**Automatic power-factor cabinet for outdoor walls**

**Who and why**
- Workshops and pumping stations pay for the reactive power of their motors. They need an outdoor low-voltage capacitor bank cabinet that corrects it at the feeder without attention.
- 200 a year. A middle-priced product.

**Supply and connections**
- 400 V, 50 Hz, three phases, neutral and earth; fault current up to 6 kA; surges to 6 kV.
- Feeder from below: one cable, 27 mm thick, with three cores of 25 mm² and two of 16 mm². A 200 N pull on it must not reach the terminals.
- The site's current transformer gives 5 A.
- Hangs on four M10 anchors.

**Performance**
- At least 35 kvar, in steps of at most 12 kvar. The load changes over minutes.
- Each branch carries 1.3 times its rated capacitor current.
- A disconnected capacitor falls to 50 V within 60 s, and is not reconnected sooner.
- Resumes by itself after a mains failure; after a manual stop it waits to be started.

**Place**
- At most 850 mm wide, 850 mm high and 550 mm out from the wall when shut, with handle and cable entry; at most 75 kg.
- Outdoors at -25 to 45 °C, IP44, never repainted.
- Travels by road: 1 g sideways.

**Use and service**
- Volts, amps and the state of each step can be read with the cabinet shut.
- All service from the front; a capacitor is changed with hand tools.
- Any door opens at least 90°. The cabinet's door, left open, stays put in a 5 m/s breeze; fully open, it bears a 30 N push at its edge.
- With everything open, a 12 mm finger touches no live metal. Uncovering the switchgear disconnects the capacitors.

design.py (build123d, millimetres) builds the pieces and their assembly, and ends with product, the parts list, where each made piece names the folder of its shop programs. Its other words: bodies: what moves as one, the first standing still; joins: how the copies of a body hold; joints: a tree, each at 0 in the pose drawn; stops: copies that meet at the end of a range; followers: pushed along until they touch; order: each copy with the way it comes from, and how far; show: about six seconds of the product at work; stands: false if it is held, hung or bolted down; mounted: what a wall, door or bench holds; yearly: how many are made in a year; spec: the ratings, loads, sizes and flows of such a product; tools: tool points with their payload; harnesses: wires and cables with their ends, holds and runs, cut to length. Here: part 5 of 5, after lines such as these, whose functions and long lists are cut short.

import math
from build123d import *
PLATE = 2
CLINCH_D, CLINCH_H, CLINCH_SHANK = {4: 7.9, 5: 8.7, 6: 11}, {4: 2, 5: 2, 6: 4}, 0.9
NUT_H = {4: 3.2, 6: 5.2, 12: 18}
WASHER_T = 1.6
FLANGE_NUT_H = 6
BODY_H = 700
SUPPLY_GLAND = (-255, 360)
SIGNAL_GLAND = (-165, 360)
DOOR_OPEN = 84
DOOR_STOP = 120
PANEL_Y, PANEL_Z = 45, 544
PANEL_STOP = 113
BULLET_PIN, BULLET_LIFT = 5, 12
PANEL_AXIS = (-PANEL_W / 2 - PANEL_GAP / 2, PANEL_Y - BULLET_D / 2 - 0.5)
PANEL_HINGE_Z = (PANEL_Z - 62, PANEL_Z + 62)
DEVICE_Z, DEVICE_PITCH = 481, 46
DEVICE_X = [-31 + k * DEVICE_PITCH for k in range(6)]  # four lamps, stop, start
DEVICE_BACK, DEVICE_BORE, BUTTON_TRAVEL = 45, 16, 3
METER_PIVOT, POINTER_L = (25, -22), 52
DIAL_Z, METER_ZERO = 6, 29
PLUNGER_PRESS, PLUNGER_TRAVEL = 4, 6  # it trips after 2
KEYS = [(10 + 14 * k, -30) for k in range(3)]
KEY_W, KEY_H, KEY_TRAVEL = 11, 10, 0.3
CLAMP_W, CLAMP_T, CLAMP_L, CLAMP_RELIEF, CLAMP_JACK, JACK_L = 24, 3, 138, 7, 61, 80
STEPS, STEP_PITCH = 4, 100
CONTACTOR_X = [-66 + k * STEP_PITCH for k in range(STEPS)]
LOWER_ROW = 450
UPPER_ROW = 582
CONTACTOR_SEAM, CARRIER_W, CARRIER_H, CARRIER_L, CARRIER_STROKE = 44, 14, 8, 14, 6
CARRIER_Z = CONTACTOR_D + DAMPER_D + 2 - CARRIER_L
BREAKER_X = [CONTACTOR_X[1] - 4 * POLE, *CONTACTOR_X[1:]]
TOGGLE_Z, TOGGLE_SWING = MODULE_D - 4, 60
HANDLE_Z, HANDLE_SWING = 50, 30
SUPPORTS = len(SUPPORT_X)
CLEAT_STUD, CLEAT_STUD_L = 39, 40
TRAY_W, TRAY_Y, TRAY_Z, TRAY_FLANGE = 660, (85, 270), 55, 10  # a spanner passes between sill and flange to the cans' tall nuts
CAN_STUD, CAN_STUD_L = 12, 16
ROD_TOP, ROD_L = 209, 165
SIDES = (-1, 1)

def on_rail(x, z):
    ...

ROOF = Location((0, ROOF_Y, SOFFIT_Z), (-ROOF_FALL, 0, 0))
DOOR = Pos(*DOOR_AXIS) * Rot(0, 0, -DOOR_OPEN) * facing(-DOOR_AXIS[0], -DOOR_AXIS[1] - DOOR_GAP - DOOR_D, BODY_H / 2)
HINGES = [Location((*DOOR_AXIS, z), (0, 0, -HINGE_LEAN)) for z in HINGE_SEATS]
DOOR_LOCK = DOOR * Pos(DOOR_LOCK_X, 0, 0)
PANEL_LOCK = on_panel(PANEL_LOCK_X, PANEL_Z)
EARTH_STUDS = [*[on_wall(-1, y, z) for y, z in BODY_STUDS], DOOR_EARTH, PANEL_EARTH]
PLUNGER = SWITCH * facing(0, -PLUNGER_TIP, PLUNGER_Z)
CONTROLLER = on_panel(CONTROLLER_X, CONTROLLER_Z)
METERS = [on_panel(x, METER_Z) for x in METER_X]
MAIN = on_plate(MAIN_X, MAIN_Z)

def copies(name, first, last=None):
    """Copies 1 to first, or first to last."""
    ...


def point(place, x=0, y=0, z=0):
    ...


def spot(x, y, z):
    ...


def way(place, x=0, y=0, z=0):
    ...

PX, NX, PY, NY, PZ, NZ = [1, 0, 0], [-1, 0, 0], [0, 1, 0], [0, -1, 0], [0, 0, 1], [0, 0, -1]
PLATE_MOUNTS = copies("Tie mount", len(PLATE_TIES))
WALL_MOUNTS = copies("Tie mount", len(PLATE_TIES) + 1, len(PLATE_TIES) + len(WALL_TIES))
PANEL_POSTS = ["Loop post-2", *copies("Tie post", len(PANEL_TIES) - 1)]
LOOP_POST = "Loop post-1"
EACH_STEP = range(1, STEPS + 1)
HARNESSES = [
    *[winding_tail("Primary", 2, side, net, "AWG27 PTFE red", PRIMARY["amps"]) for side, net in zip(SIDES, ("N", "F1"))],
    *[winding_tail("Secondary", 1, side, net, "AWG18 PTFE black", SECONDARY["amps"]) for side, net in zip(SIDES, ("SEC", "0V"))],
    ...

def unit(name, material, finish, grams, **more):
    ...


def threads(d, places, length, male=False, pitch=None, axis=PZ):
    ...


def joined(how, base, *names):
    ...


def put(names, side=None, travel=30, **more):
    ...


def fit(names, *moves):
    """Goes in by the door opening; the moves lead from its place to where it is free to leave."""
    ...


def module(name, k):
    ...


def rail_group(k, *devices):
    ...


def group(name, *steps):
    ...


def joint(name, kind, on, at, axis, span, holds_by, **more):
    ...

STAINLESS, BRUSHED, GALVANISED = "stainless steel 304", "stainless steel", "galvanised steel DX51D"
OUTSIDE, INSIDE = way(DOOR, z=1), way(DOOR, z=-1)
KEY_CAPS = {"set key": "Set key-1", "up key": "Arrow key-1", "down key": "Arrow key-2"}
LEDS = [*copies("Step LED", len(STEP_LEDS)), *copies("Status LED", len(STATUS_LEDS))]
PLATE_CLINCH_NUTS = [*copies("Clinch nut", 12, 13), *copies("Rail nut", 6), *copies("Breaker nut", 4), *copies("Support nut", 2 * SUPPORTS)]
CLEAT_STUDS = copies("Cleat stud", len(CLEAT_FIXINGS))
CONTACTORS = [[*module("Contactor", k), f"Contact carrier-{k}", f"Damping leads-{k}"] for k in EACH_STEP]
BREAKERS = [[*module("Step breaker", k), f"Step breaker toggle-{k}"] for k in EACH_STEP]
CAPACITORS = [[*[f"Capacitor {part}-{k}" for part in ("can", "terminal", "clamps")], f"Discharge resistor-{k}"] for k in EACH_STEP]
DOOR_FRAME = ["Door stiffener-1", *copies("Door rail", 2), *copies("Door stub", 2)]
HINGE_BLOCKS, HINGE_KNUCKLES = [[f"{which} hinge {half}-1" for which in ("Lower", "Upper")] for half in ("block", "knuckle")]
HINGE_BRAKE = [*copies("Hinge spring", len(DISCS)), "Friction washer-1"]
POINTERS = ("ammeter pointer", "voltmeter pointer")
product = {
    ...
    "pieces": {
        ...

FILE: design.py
        **{name: unit("serrated flange nut M6, A2, DIN 6923", STAINLESS, BRUSHED, 3.8, threads=threads(6, [(0, 0, 0)], FLANGE_NUT_H)) for name in ("Flange nut", "Earth lock nut")},
        **{name: unit("hexagon bolt M6 x 12 with captive conical washer, DIN 6900-5, 8.8", "steel, class 8.8", "zinc steel", 6,
                      threads=threads(6, [(0, 0, 0)], WASHER_T - 12, True)) for name in ("Terminal bolt", "Clip bolt")},
        "Bar bolt": unit("hexagon bolt M6 x 16 with captive conical washer, DIN 6900-5, 8.8", "steel, class 8.8", "zinc steel", 7, threads=threads(6, [(0, 0, 0)], WASHER_T - 16, True)),
        "Capacitor nut": unit("tall hexagon nut M12, DIN 6330, 18 high", "steel, class 10", "zinc steel", 24, threads=threads(CAN_STUD, [(0, 0, 0)], NUT_H[CAN_STUD])),
        "Capacitor washer": unit("spring lock washer M12, DIN 127 B, 12.2 x 21.1 x 2.5", "spring steel", "zinc steel", 4),
        "Cam screw": unit("pan head screw M4 x 8, A2, with thread-locking patch", STAINLESS, BRUSHED, 1.6, threads=threads(4, [(0, 0, 0)], -8, True)),
        "Clamp screw": unit(f"pan head screw M4 x {JACK_L}, A2, with nylon patch to DIN 267-28", STAINLESS, BRUSHED, 7.5, threads=threads(4, [(0, 0, 0)], -JACK_L, True)),
        "Shroud screw": unit("pan head screw M4 x 8, polyamide", "PA6", "white plastic", 0.25, threads=threads(4, [(0, 0, 0)], -8, True)),  # it ends between two bars
        "Cam washer": unit("large washer M4, ISO 7093, 4.3 x 12 x 1", STAINLESS, BRUSHED, 0.8),
        **{name: unit(f"self-clinching nut M{d}, type SP, hardened, for stainless sheet to HRB 90", "precipitation-hardened stainless steel", BRUSHED, grams,
                      threads=threads(d, [(0, 0, CLINCH_H[d])], -CLINCH_H[d] - CLINCH_SHANK))
           for name, d, grams in (("Foot nut", 4, 0.6), ("Channel nut", 5, 0.7), ("Clip nut", 6, 2.3), ("Bond nut", 6, 2.3))},
        **{name: {"bought": standard} for name, standard in {
            "Bolt": "ISO4017 M6x12", "Washer": "ISO7089 M6", "Clinch nut": "CLINCH M6", "Rail nut": "CLINCH M5",
            "Breaker nut": "CLINCH M4", "Clamp nut": "CLINCH M4", "Support nut": "CLINCH M4",
            "Earth nut": "ISO4032 M6", "Rod nut": "ISO4032 M6", "Meter nut": "ISO4032 M4", "Core nut": "ISO10511 M4",
            "Foot screw": "ISO7045 M4x8", "Support screw": "ISO4762 M4x75", "Breaker screw": "ISO7045 M4x25",
            "Switch screw": "ISO7045 M4x40", "Switch nut": "ISO10511 M4", "Cleat stud": f"STUD M4x{CLEAT_STUD_L}", "Cleat nut": "ISO10511 M4",
            "Core screw": "ISO4762 M4x50", "End stop screw": "ISO7045 M4x20", "Rail screw": "ISO7045 M5x8", "Tapping screw": "TAPPING 2.9x9.5", "Retainer rod": f"ROD M6x{ROD_L}"}.items()},
    },
    "bodies": {
        "cabinet": [],
        "door": ["Door-1", *DOOR_FRAME, *HINGE_KNUCKLES, *copies("Hinge pin", 2), *HINGE_BRAKE, *copies("Door gasket", 4), "Glazing strip-1", "Window pane-1",
                 "Door lock barrel-1", "Barrel nut-1", "Earth stud-3", "Earth nut-3", "Earth lock nut-3"],
        "door lock": ["Door lock knob-1", "Door lock cam-1", "Cam washer-1", "Cam screw-1"],
        "inner panel": ["Inner panel-1", *copies("Panel hinge socket half", 2), "Panel latch barrel-1", "Barrel nut-2", "Earth stud-4", "Earth nut-4", "Earth lock nut-4",
                        *copies("Step lamp", STEPS), *copies("Step lamp lens", STEPS), "Stop button-1", "Start button-1", *copies("Ring nut", 6), *PANEL_POSTS,
                        *copies("Weld stud", 12, 14), "Voltage transformer-1", *copies("Flange nut", 15, 16),
                        *[f"Meter {part}-{k}" for part in ("case", "studs", "dial", "glass", "cover") for k in (1, 2)], *copies("Meter nut", 8),
                        "Controller bezel-1", "Controller fascia-1", "Display filter-1", "Key membrane-1", "Display board-1", *copies("Key switch", 3),
                        *LEDS, "Controller case-1", "Relay board-1", "Current sensor-1", "Current link-1",
                        *copies("Tapping screw", 18), "Controller clamp-1", *copies("Clamp nut", 2), *copies("Clamp screw", 2)],
        "panel latch": ["Panel latch knob-1", "Panel latch cam-1", "Cam washer-2", "Cam screw-2"],
        "interlock": ["Interlock plunger-1"],
        "stop button": ["Stop button cap-1"],
        "start button": ["Start button cap-1"],
        **{name: [cap] for name, cap in KEY_CAPS.items()},
        **{name: [f"Meter pointer-{k}"] for k, name in enumerate(POINTERS, 1)},
        "main handle": ["Main breaker handle-1"],
        **{f"step toggle {k}": [f"Step breaker toggle-{k}"] for k in EACH_STEP},
        **{f"contactor {k}": [f"Contact carrier-{k}"] for k in EACH_STEP},
    },
    "joins": [
        # TIG seams on the shell, collars, roof, door, hinges and hinge post, spot welds on the screens, latch post and brackets, capacitor-discharge welds on the studs
        *joined("weld", "Body wrap-1", "Body floor-1", "Body top-1", "Hinge post-1", "Latch post-1", "Terminal channel-1", *copies("Wall lug", 4),
                *copies("Lifting angle", 2), "Hinge pillar-1", *HINGE_BLOCKS, "Switch bracket-1", "Cable bracket-1", *copies("Tie bridge", 2), *copies("Weld stud", 10), *copies("Earth stud", 2)),
        *[[bush, block, "press"] for bush, block in zip(copies("Hinge bush", 2), HINGE_BLOCKS)],
        *joined("weld", "Body floor-1", *copies("Vent screen", 2)),
        *[join for k in (1, 2) for join in joined("weld", f"Vent collar-{k}", "Body top-1", f"Vent screen-{2 + k}")],
        *joined("weld", "Soffit-1", "Roof-1", *copies("Roof stud", 4)),
        *joined("weld", "Door-1", *DOOR_FRAME, *HINGE_KNUCKLES, "Earth stud-3"),
        *joined("weld", "Door stiffener-1", *copies("Door rail", 2)),
        *[join for k, knuckle in enumerate(HINGE_KNUCKLES, 1) for join in joined("weld", f"Door stub-{k}", f"Door rail-{k}", knuckle)],
        *joined("weld", "Hinge post-1", *copies("Panel hinge pin half", 2), "Weld stud-11"),
        *joined("weld", "Inner panel-1", *copies("Panel hinge socket half", 2), "Earth stud-4", *copies("Weld stud", 12, 14)),
        # self-adhesive backs; transfer tape under the fascia and the filter
        *joined("glue", "Door-1", *copies("Door gasket", 4)), ["Body top-1", "Roof gasket-1", "glue"],
        *joined("glue", "Controller bezel-1", "Controller fascia-1", "Display filter-1"),
        *joined("glue", "Controller fascia-1", "Key membrane-1"),
        *joined("glue", "Mounting plate-1", *PLATE_MOUNTS, "Edge trim-1"),
        *joined("glue", "Body wrap-1", *WALL_MOUNTS),
        *joined("glue", "Inner panel-1", *PANEL_POSTS[1:]),
        *joined("solder", "Display board-1", *copies("Key switch", 3), *LEDS),
        *joined("solder", "Relay board-1", "Current sensor-1", "Current link-1"),
        # clinch nuts and studs are pressed in until the sheet flows into their undercut
        *joined("press", "Controller clamp-1", *copies("Clamp nut", 2)),
        *[[f"Clinch nut-{2 * k + n}", base, "press"] for k, base in enumerate(("Left upright-1", "Right upright-1", "Left bearer-1", "Right bearer-1")) for n in (1, 2)],
        *[[f"Clinch nut-{8 + k}", f"Busbar L{k}-1", "press"] for k in (1, 2, 3)],
        *joined("press", "Mounting plate-1", *PLATE_CLINCH_NUTS, *CLEAT_STUDS),
        *joined("press", "Terminal channel-1", *copies("Channel nut", 2)),
        ["Cable bracket-1", "Clip nut-1", "press"],
        *joined("press", "Tray-1", *copies("Foot nut", 4), "Bond nut-1"),
        ["Post boot-1", "Terminal bolt-9", "press"],
        *[[f"Meter {part}-{k}", f"Meter case-{k}", "glue"] for part in ("dial", "glass") for k in (1, 2)],  # they come fitted, in the meter maker's own way
        *[[f"Meter cover-{k}", f"Meter case-{k}", "snap"] for k in (1, 2)],
        *[[f"Terminal strip cover-{k}", f"Terminal strip-{k}", "snap"] for k in (1, 2)],
        ["Core E stack-1", "Core I stack-1", "glue"],  # interleaved, and baked in varnish with the coil
        # wound tight on each other and baked in varnish
        ["Primary winding-1", "Bobbin-1", "glue"], ["Winding barrier-1", "Primary winding-1", "glue"],
        ["Secondary winding-1", "Winding barrier-1", "glue"], ["Coil wrap-1", "Secondary winding-1", "glue"],
    ],
    "joints": [
        joint("door", "hinge", "cabinet", point(HINGES[0]), NZ, [-DOOR_OPEN, DOOR_STOP - DOOR_OPEN], ["Friction washer-1", "Upper hinge block-1"]),
        joint("door lock", "hinge", "door", point(DOOR_LOCK), OUTSIDE, [0, 90], ["Door lock barrel-1", "Door lock knob-1"]),
        joint("inner panel", "hinge", "cabinet", spot(*PANEL_AXIS, PANEL_HINGE_Z[0]), NZ, [0, PANEL_STOP], "hand", lifts_off=True,
              after={"panel latch": 90, "door": DOOR_STOP - DOOR_OPEN}),
        joint("panel latch", "hinge", "inner panel", point(PANEL_LOCK), PY, [0, 90], ["Panel latch barrel-1", "Panel latch knob-1"]),
        {"name": "interlock", "type": "slide", "on": "cabinet", "moves": "interlock", "at": point(PLUNGER), "axis": NY, "range": [PLUNGER_PRESS - PLUNGER_TRAVEL, PLUNGER_PRESS]},
        # buttons, keys and contactors keep no setting: a spring inside the unit that is named returns each
        joint("stop button", "slide", "inner panel", spot(DEVICE_X[4], PANEL_Y, DEVICE_Z), PY, [0, BUTTON_TRAVEL], ["Stop button-1", "Stop button cap-1"]),
        joint("start button", "slide", "inner panel", spot(DEVICE_X[5], PANEL_Y, DEVICE_Z), PY, [0, BUTTON_TRAVEL], ["Start button-1", "Start button cap-1"]),
        *[joint(name, "slide", "inner panel", point(CONTROLLER, *KEYS[k]), PY, [0, KEY_TRAVEL], [f"Key switch-{k + 1}", cap]) for k, (name, cap) in enumerate(KEY_CAPS.items())],
        *[joint(name, "hinge", "inner panel", point(at, *METER_PIVOT, DIAL_Z), PY, [0, 90], "load") for name, at in zip(POINTERS, METERS)],
        joint("main handle", "hinge", "cabinet", point(MAIN, z=HANDLE_Z), PX, [0, HANDLE_SWING], ["Main breaker-1", "Main breaker handle-1"]),
        *[joint(f"step toggle {k}", "hinge", "cabinet", point(on_rail(x, UPPER_ROW), z=TOGGLE_Z), PX, [0, TOGGLE_SWING], [f"Step breaker-{k}", f"Step breaker toggle-{k}"])
          for k, x in enumerate(BREAKER_X, 1)],
        *[joint(f"contactor {k}", "slide", "cabinet", point(on_rail(x, LOWER_ROW), z=CARRIER_Z), PY, [0, CARRIER_STROKE], [f"Contactor-{k}", f"Contact carrier-{k}"])
          for k, x in enumerate(CONTACTOR_X, 1)],
    ],
    "stops": [
        # shut, the door has no hard stop: its gasket presses it out against the lock's cam
        {"joint": "door", "at": DOOR_STOP - DOOR_OPEN, "between": ["Lower hinge knuckle-1", "Lower hinge block-1"]},
        {"joint": "inner panel", "at": 0, "between": ["Inner panel-1", "Latch post-1"]},
        {"joint": "inner panel", "at": PANEL_STOP, "between": ["Inner panel-1", "Body wrap-1"]},
    ],
    "followers": [{"joint": "interlock", "between": ["Interlock plunger-1", "Inner panel-1"], "toward": 1}],
    "harnesses": HARNESSES,
    "order": [  # cleats, and the bolts and nuts on ring lugs, are listed with their seats, and tightened when the wire is laid
        put("Body wrap-1"),
        put([*copies("Weld stud", 3), *copies("Weld stud", 7, 8), *copies("Earth stud", 2)], PX),
        put([*copies("Weld stud", 4, 6), *copies("Weld stud", 9, 10)], NX),
        group("hinge post", put("Hinge post-1"), put(copies("Panel hinge pin half", 2), NY), put("Weld stud-11", PY)),
        group("terminal channel", put("Terminal channel-1"), put(copies("Channel nut", 2), NX)),
        put("@hinge post", PZ, 270), put("Latch post-1", PZ, 270), put("Switch bracket-1", NX), put("@terminal channel", PX),
        group("cable bracket", put("Cable bracket-1"), put("Clip nut-1", PY)), fit("@cable bracket"), fit(copies("Tie bridge", 2), (80, 0, 0)),
        put("Hinge pillar-1", PZ, BODY_H), put(copies("Lifting angle", 2), PZ, 40),
        group("floor", put("Body floor-1"), put(copies("Vent screen", 2), PZ)), put("@floor", NZ, 50),
        group("top", put("Body top-1"), put(copies("Vent collar", 2), PZ), put(copies("Vent screen", 3, 4), PZ)), put("@top", PZ, 50),
        put(copies("Wall lug", 4), PY), put(HINGE_BLOCKS, NY),
        *[put(f"Hinge bush-{k}", path=[[0, 0, side * 20], [0, -30, 0]]) for k, side in enumerate(SIDES, 1)],
        put(["Supply gland-1", "Signal gland-1"], NZ), fit(["Supply gland nut-1", "Signal gland nut-1"], (0, 0, 15), (0, -30, 0), (0, 0, 45)),
        group("left upright", put("Left upright-1"), put(copies("Clinch nut", 2), PY)), fit("@left upright", (80, 0, 0), (0, 0, -30)),
        group("right upright", put("Right upright-1"), put(copies("Clinch nut", 3, 4), PY)), fit("@right upright", (-120, 0, 0), (0, 0, -30)),
        group("left bearer", put("Left bearer-1"), put(copies("Clinch nut", 5, 6), NZ)), fit("@left bearer", (60, 0, 0)),
        group("right bearer", put("Right bearer-1"), put(copies("Clinch nut", 7, 8), NZ)), fit("@right bearer", (-60, 0, 0)),
        fit([*copies("Flange nut", 3), *copies("Flange nut", 7, 8), *copies("Earth nut", 2), *WALL_MOUNTS[:3]], (80, 0, 0)),
        fit([*copies("Flange nut", 4, 6), *copies("Flange nut", 9, 10), *WALL_MOUNTS[3:]], (-120, 0, 0)),

        *[group(f"bar {k}", put(f"Busbar L{k}-1"), put(f"Clinch nut-{8 + k}", NZ)) for k in (1, 2, 3)],
        group("bars", put(copies("Busbar support", SUPPORTS)), *[put(f"@bar {k}", NY, 70) for k in (1, 2, 3)]),
        group("plate", put("Mounting plate-1"), put(PLATE_CLINCH_NUTS, PY), put(CLEAT_STUDS, NY, 50), put("Edge trim-1", PZ, 70),
              put(["Lower rail-1", "Upper rail-1", "Earth bar-1", *PLATE_MOUNTS], NY),
              put([*copies("Rail screw", 6), *copies("Bar bolt", 2)], NY),
              *rail_group(1, module("Neutral block", 1), CONTACTORS[0]), *rail_group(2, ["Earth terminal-1", "Earth terminal foot-1"], CONTACTORS[1]),
              *rail_group(3, CONTACTORS[2], module("Secondary fuse", 1), "Neutral terminal-1"), *rail_group(4, CONTACTORS[3]),
              *rail_group(5, module("Surge arrester", 1), BREAKERS[0], module("Control fuse", 1), BREAKERS[1], module("Control fuse", 2)),
              *rail_group(6, BREAKERS[2], module("Control fuse", 3)), *rail_group(7, BREAKERS[3]),
              put(copies("End stop screw", 14), NY, 140),
              put(["Main breaker-1", "Main breaker pads-1", "Main breaker handle-1"], NY, 140), put(copies("Breaker screw", 4), NY, 100),
              put("@bars", PZ, 80), put(copies("Support cap", SUPPORTS), NY), put(copies("Support screw", 2 * SUPPORTS), NY, 90),
              put(copies("Terminal bolt", 4), NY, 100), put(copies("Terminal bolt", 5, 7), PZ, 50),
              put(copies("Cleat base", 2), PY, 50), put(copies("Cleat cap", 2), PY), put(copies("Cleat nut", 4), PY),
              put("Busbar shroud-1", NY, 90), put(copies("Shroud screw", SUPPORTS), NY)),
        fit("@plate", (0, -30, 0), (0, 0, -250)), fit(copies("Washer", 4), (0, -150, 0), (0, 0, -250)), fit(copies("Bolt", 4), (0, -150, 0), (0, 0, -250)),

        group("transformer", put("Bobbin-1"),
              *[put(name, in_place="wound") for name in ("Primary winding-1", "Winding barrier-1", "Secondary winding-1", "Coil wrap-1")],
              put("Core E stack-1", NZ, 50), put("Core I stack-1", PZ), put(copies("Transformer foot", 2), NZ, 80),
              put(copies("Core screw", 4), NY, 60), put(copies("Core nut", 4), PY),
              *[put([f"Terminal strip-{k}", f"Terminal strip clamps-{k}"], PZ) for k in (1, 2)], put(copies("Tapping screw", 19, 22), PZ)),
        group("rod 1", put("Retainer rod-1"), put("Rod nut-3", NZ), put("Rod nut-5", PZ, 50)),
        group("rod 2", put("Retainer rod-2"), put("Rod nut-4", NZ), put("Rod nut-6", PZ, 50)),
        group("tray", put("Tray-1"), put([*copies("Foot nut", 4), "Bond nut-1"], NZ), put("@rod 1", PZ), put("@rod 2", PZ), put(copies("Rod nut", 2), NZ),
              put("Retainer-1", PZ, 50), put(copies("Rod nut", 7, 8), PZ, 50),
              put("@transformer", PZ, 160), put(copies("Foot screw", 4), PZ, 100),
              put("Insulator-1", PZ), put("Washer-9", NZ), put("Bolt-9", NZ), put(copies("Terminal bolt", 8, 9), PZ),
              *[put(names, PZ, 290) for names in CAPACITORS],
              put(copies("Capacitor washer", STEPS), NZ), put(copies("Capacitor nut", STEPS), NZ)),
        put("@tray", turn={"at": spot(TRAY_W / 2, 0, TRAY_Z - PLATE), "axis": PY, "angle": 24}, path=[[-22, 0, 10], [0, -320, 0]]),
        *[fit(copies(name, first, first + 1), (0, 0, 40), (-side * 25, 0, 0)) for name in ("Washer", "Bolt") for side, first in zip(SIDES, (5, 7))],
        fit("Post boot-1", (0, 0, 20), (20, -30, 0)),
        fit("Side rail-1", (35, 0, 0)), fit(copies("Rail screw", 7, 8), (40, 0, 0)),
        *[fit(names, (0, 0, up), (25, 0, 0)) for names, up in (("End stop-15", 170), ("Signal terminals-1", 160), (["Test terminals-1", "Test plugs-1"], 110), ("End stop-16", 60))],
        fit(copies("End stop screw", 15, 16), (35, 0, 0)), fit(LOOP_POST, (0, 40, 0), (60, 0, 0)),
        fit(["Interlock switch-1", "Interlock plunger-1"], (0, 0, 5)), fit(copies("Switch screw", 2), (0, 0, 45)), fit(copies("Switch nut", 2), (0, 0, -15)),

        group("display board", put("Display board-1"), put(LEDS, NY), *[put([f"Key switch-{k}", cap], NY) for k, cap in enumerate(KEY_CAPS.values(), 1)]),
        group("relay board", put("Relay board-1"), put("Current sensor-1", PY), put("Current link-1", in_place="threaded")),
        group("case", put("Controller case-1"), put("@relay board", NY, 90), put(copies("Tapping screw", 6, 10), NY, 70)),
        group("controller", put("Controller bezel-1"), put("Controller fascia-1", NY), put("Display filter-1", NY), put("Key membrane-1", NY),
              put("@display board", PY), put(copies("Tapping screw", 5), PY), put("@case", PY, 45), put(copies("Tapping screw", 11, 14), PY, 90)),
        group("clamp", put("Controller clamp-1"), put(copies("Clamp nut", 2), NY)),
        group("inner panel", put("Inner panel-1"), put(copies("Panel hinge socket half", 2), NY), put(["Earth stud-4", *copies("Weld stud", 12, 14)], PY), put("Earth nut-4", PY), put("Earth lock nut-4", PY),
              put(["Panel latch barrel-1", "Panel latch knob-1"], NY), put("Barrel nut-2", PY),
              *[put([f"Meter {part}-{k}" for part in ("case", "studs", "dial", "glass", "pointer")], NY, 70) for k in (1, 2)], put(copies("Meter nut", 8), PY, 60),
              *[put([f"Step lamp-{k}", f"Step lamp lens-{k}"], NY, 70) for k in range(1, STEPS + 1)],
              put(["Stop button-1", "Stop button cap-1"], NY, 70), put(["Start button-1", "Start button cap-1"], NY, 70), put(copies("Ring nut", 6), PY, 60),
              put("@controller", NY, 100), put("@clamp", PY), put(copies("Tapping screw", 15, 18), PY),
              put(copies("Clamp screw", 2), PY, 90), put(PANEL_POSTS, PY, 90), put("Voltage transformer-1", PY, 90), put(copies("Flange nut", 15, 16), PY, 90)),
        put("@inner panel", turn={"at": spot(*PANEL_AXIS, 0), "axis": NZ, "angle": 90}, path=[[0, 0, BULLET_LIFT + 1], [30, 0, 0], [0, -100, 0]]),
        *[fit(name, (0, 35, 0), (-50, 0, 0), (0, 0, -150)) for name in ("Panel latch cam-1", "Cam washer-2", "Cam screw-2")],
        fit(copies("Meter cover", 2), (0, 45, 0), (0, 0, -190)),
        fit("Terminal strip cover-1"), fit("Terminal strip cover-2", (0, 15, 0), (80, 0, -30), (0, -100, 0), (-40, 0, 0)),

        group("door", put("Door-1"), put(["Door stiffener-1", *copies("Door stub", 2), "Earth stud-3"], INSIDE),
              put([*copies("Door rail", 2), *HINGE_KNUCKLES], INSIDE), put("Earth nut-3", INSIDE),
              put("Glazing strip-1", OUTSIDE), put("Window pane-1", OUTSIDE),
              *[put(name, INSIDE) for name in copies("Door gasket", 4)],
              put(["Door lock barrel-1", "Door lock knob-1"], OUTSIDE, 40), put("Barrel nut-1", INSIDE, 40),
              put("Door lock cam-1", INSIDE), put("Cam washer-1", INSIDE), put("Cam screw-1", INSIDE)),
        group("braked pin", put("Hinge pin-2"), *[put(name, PZ, 50) for name in HINGE_BRAKE]),
        put("@door", way(DOOR, x=1), 60), *[put(pin, path=[[0, 0, -side * 42], [14, 0, 0], [60, -100, 0]]) for pin, side in zip(("Hinge pin-1", "@braked pin"), SIDES)],
        fit("Earth lock nut-1", (45, 0, 0)), fit("Earth lock nut-2", (70, 0, 0), (0, 0, -150)), put("Earth lock nut-3", INSIDE),
        group("roof", put("Soffit-1"), put(copies("Roof stud", 4), NZ), put("Roof-1", way(ROOF, z=1))),
        put("Roof gasket-1", PZ), put(copies("Roof spacer", 4), PZ),
        put("@roof", PZ), *[fit(copies("Flange nut", first, first + 1), (0, 0, -15), (-side * 30, 0, 0), (0, 0, -310)) for side, first in zip(SIDES, (11, 13))],
        fit(["Cable clip-1", "Cable clip liner-1"], (0, -70, 0), (-18, 0, 0)), fit("Clip bolt-1"),  # on site, with the feeder
    ],
    "show": [
        {"move": {"start button": BUTTON_TRAVEL, "voltmeter pointer": 80, "ammeter pointer": 72, **dict.fromkeys(KEY_CAPS, KEY_TRAVEL)}, "seconds": 0.4},
        {"light": True, "seconds": 0.2},
        {"move": {"start button": 0, **dict.fromkeys(KEY_CAPS, 0)}, "seconds": 0.2},
        *[{"move": {f"contactor {k}": CARRIER_STROKE, "ammeter pointer": 72 - 6 * k}, "seconds": 0.25} for k in EACH_STEP],  # each step lowers the feeder's current
        {"move": {"stop button": BUTTON_TRAVEL, "ammeter pointer": 72, **{f"contactor {k}": 0 for k in EACH_STEP}}, "seconds": 0.3},
        {"light": False, "seconds": 0.1},
        {"move": {"stop button": 0, "panel latch": 90, "door": DOOR_STOP - DOOR_OPEN}, "seconds": 0.5},
        {"move": {"inner panel": 100}, "seconds": 0.9},
        {"move": {"main handle": HANDLE_SWING, "voltmeter pointer": 0, **{f"step toggle {k}": TOGGLE_SWING for k in EACH_STEP}}, "seconds": 0.8},
        {"move": {"inner panel": 0}, "seconds": 0.9},
        {"move": {"panel latch": 0}, "seconds": 0.3},
        {"move": {"door": -DOOR_OPEN}, "seconds": 1},
        {"move": {"door lock": 90}, "seconds": 0.4},
    ],
    "stands": False,
    "mounted": copies("Wall lug", 4),
    "spec": {
        "volts": 400, "amps": 58, "hz": 50, "ka": 6, "bil_kv": 6, "watts_lost": 85, "cooling": "AN", "ip": 44, "use": "outdoor", "celsius": [-25, 45],
        "grams": 58000,
        "swap": {"pull": PZ, "grip": "Capacitor can-1", "release": "Capacitor nut-1", "live": False, "tools": True},
        "mates": [["Lower rail-1", "DIN rail"], ["Upper rail-1", "DIN rail"], ["Side rail-1", "DIN rail"], ["Contactor-1", "DIN foot"], ["Step breaker-1", "DIN foot"],
                  ["Inner panel-1", "22 mm hole", spot(DEVICE_X[0], PANEL_Y, DEVICE_Z), NY], ["Step lamp-1", "22 mm device"],
                  ["Body floor-1", "gland hole M40", spot(*SUPPLY_GLAND, 0), NZ], ["Body floor-1", "gland hole M20", spot(*SIGNAL_GLAND, 0), NZ],
                  ["Earth nut-2", "stud M6", point(EARTH_STUDS[1], z=1 + NUT_H[6]), PX], ["Core E stack-1", "EI core 78"], ["Bobbin-1", "EI bobbin 78"]],
    },
}
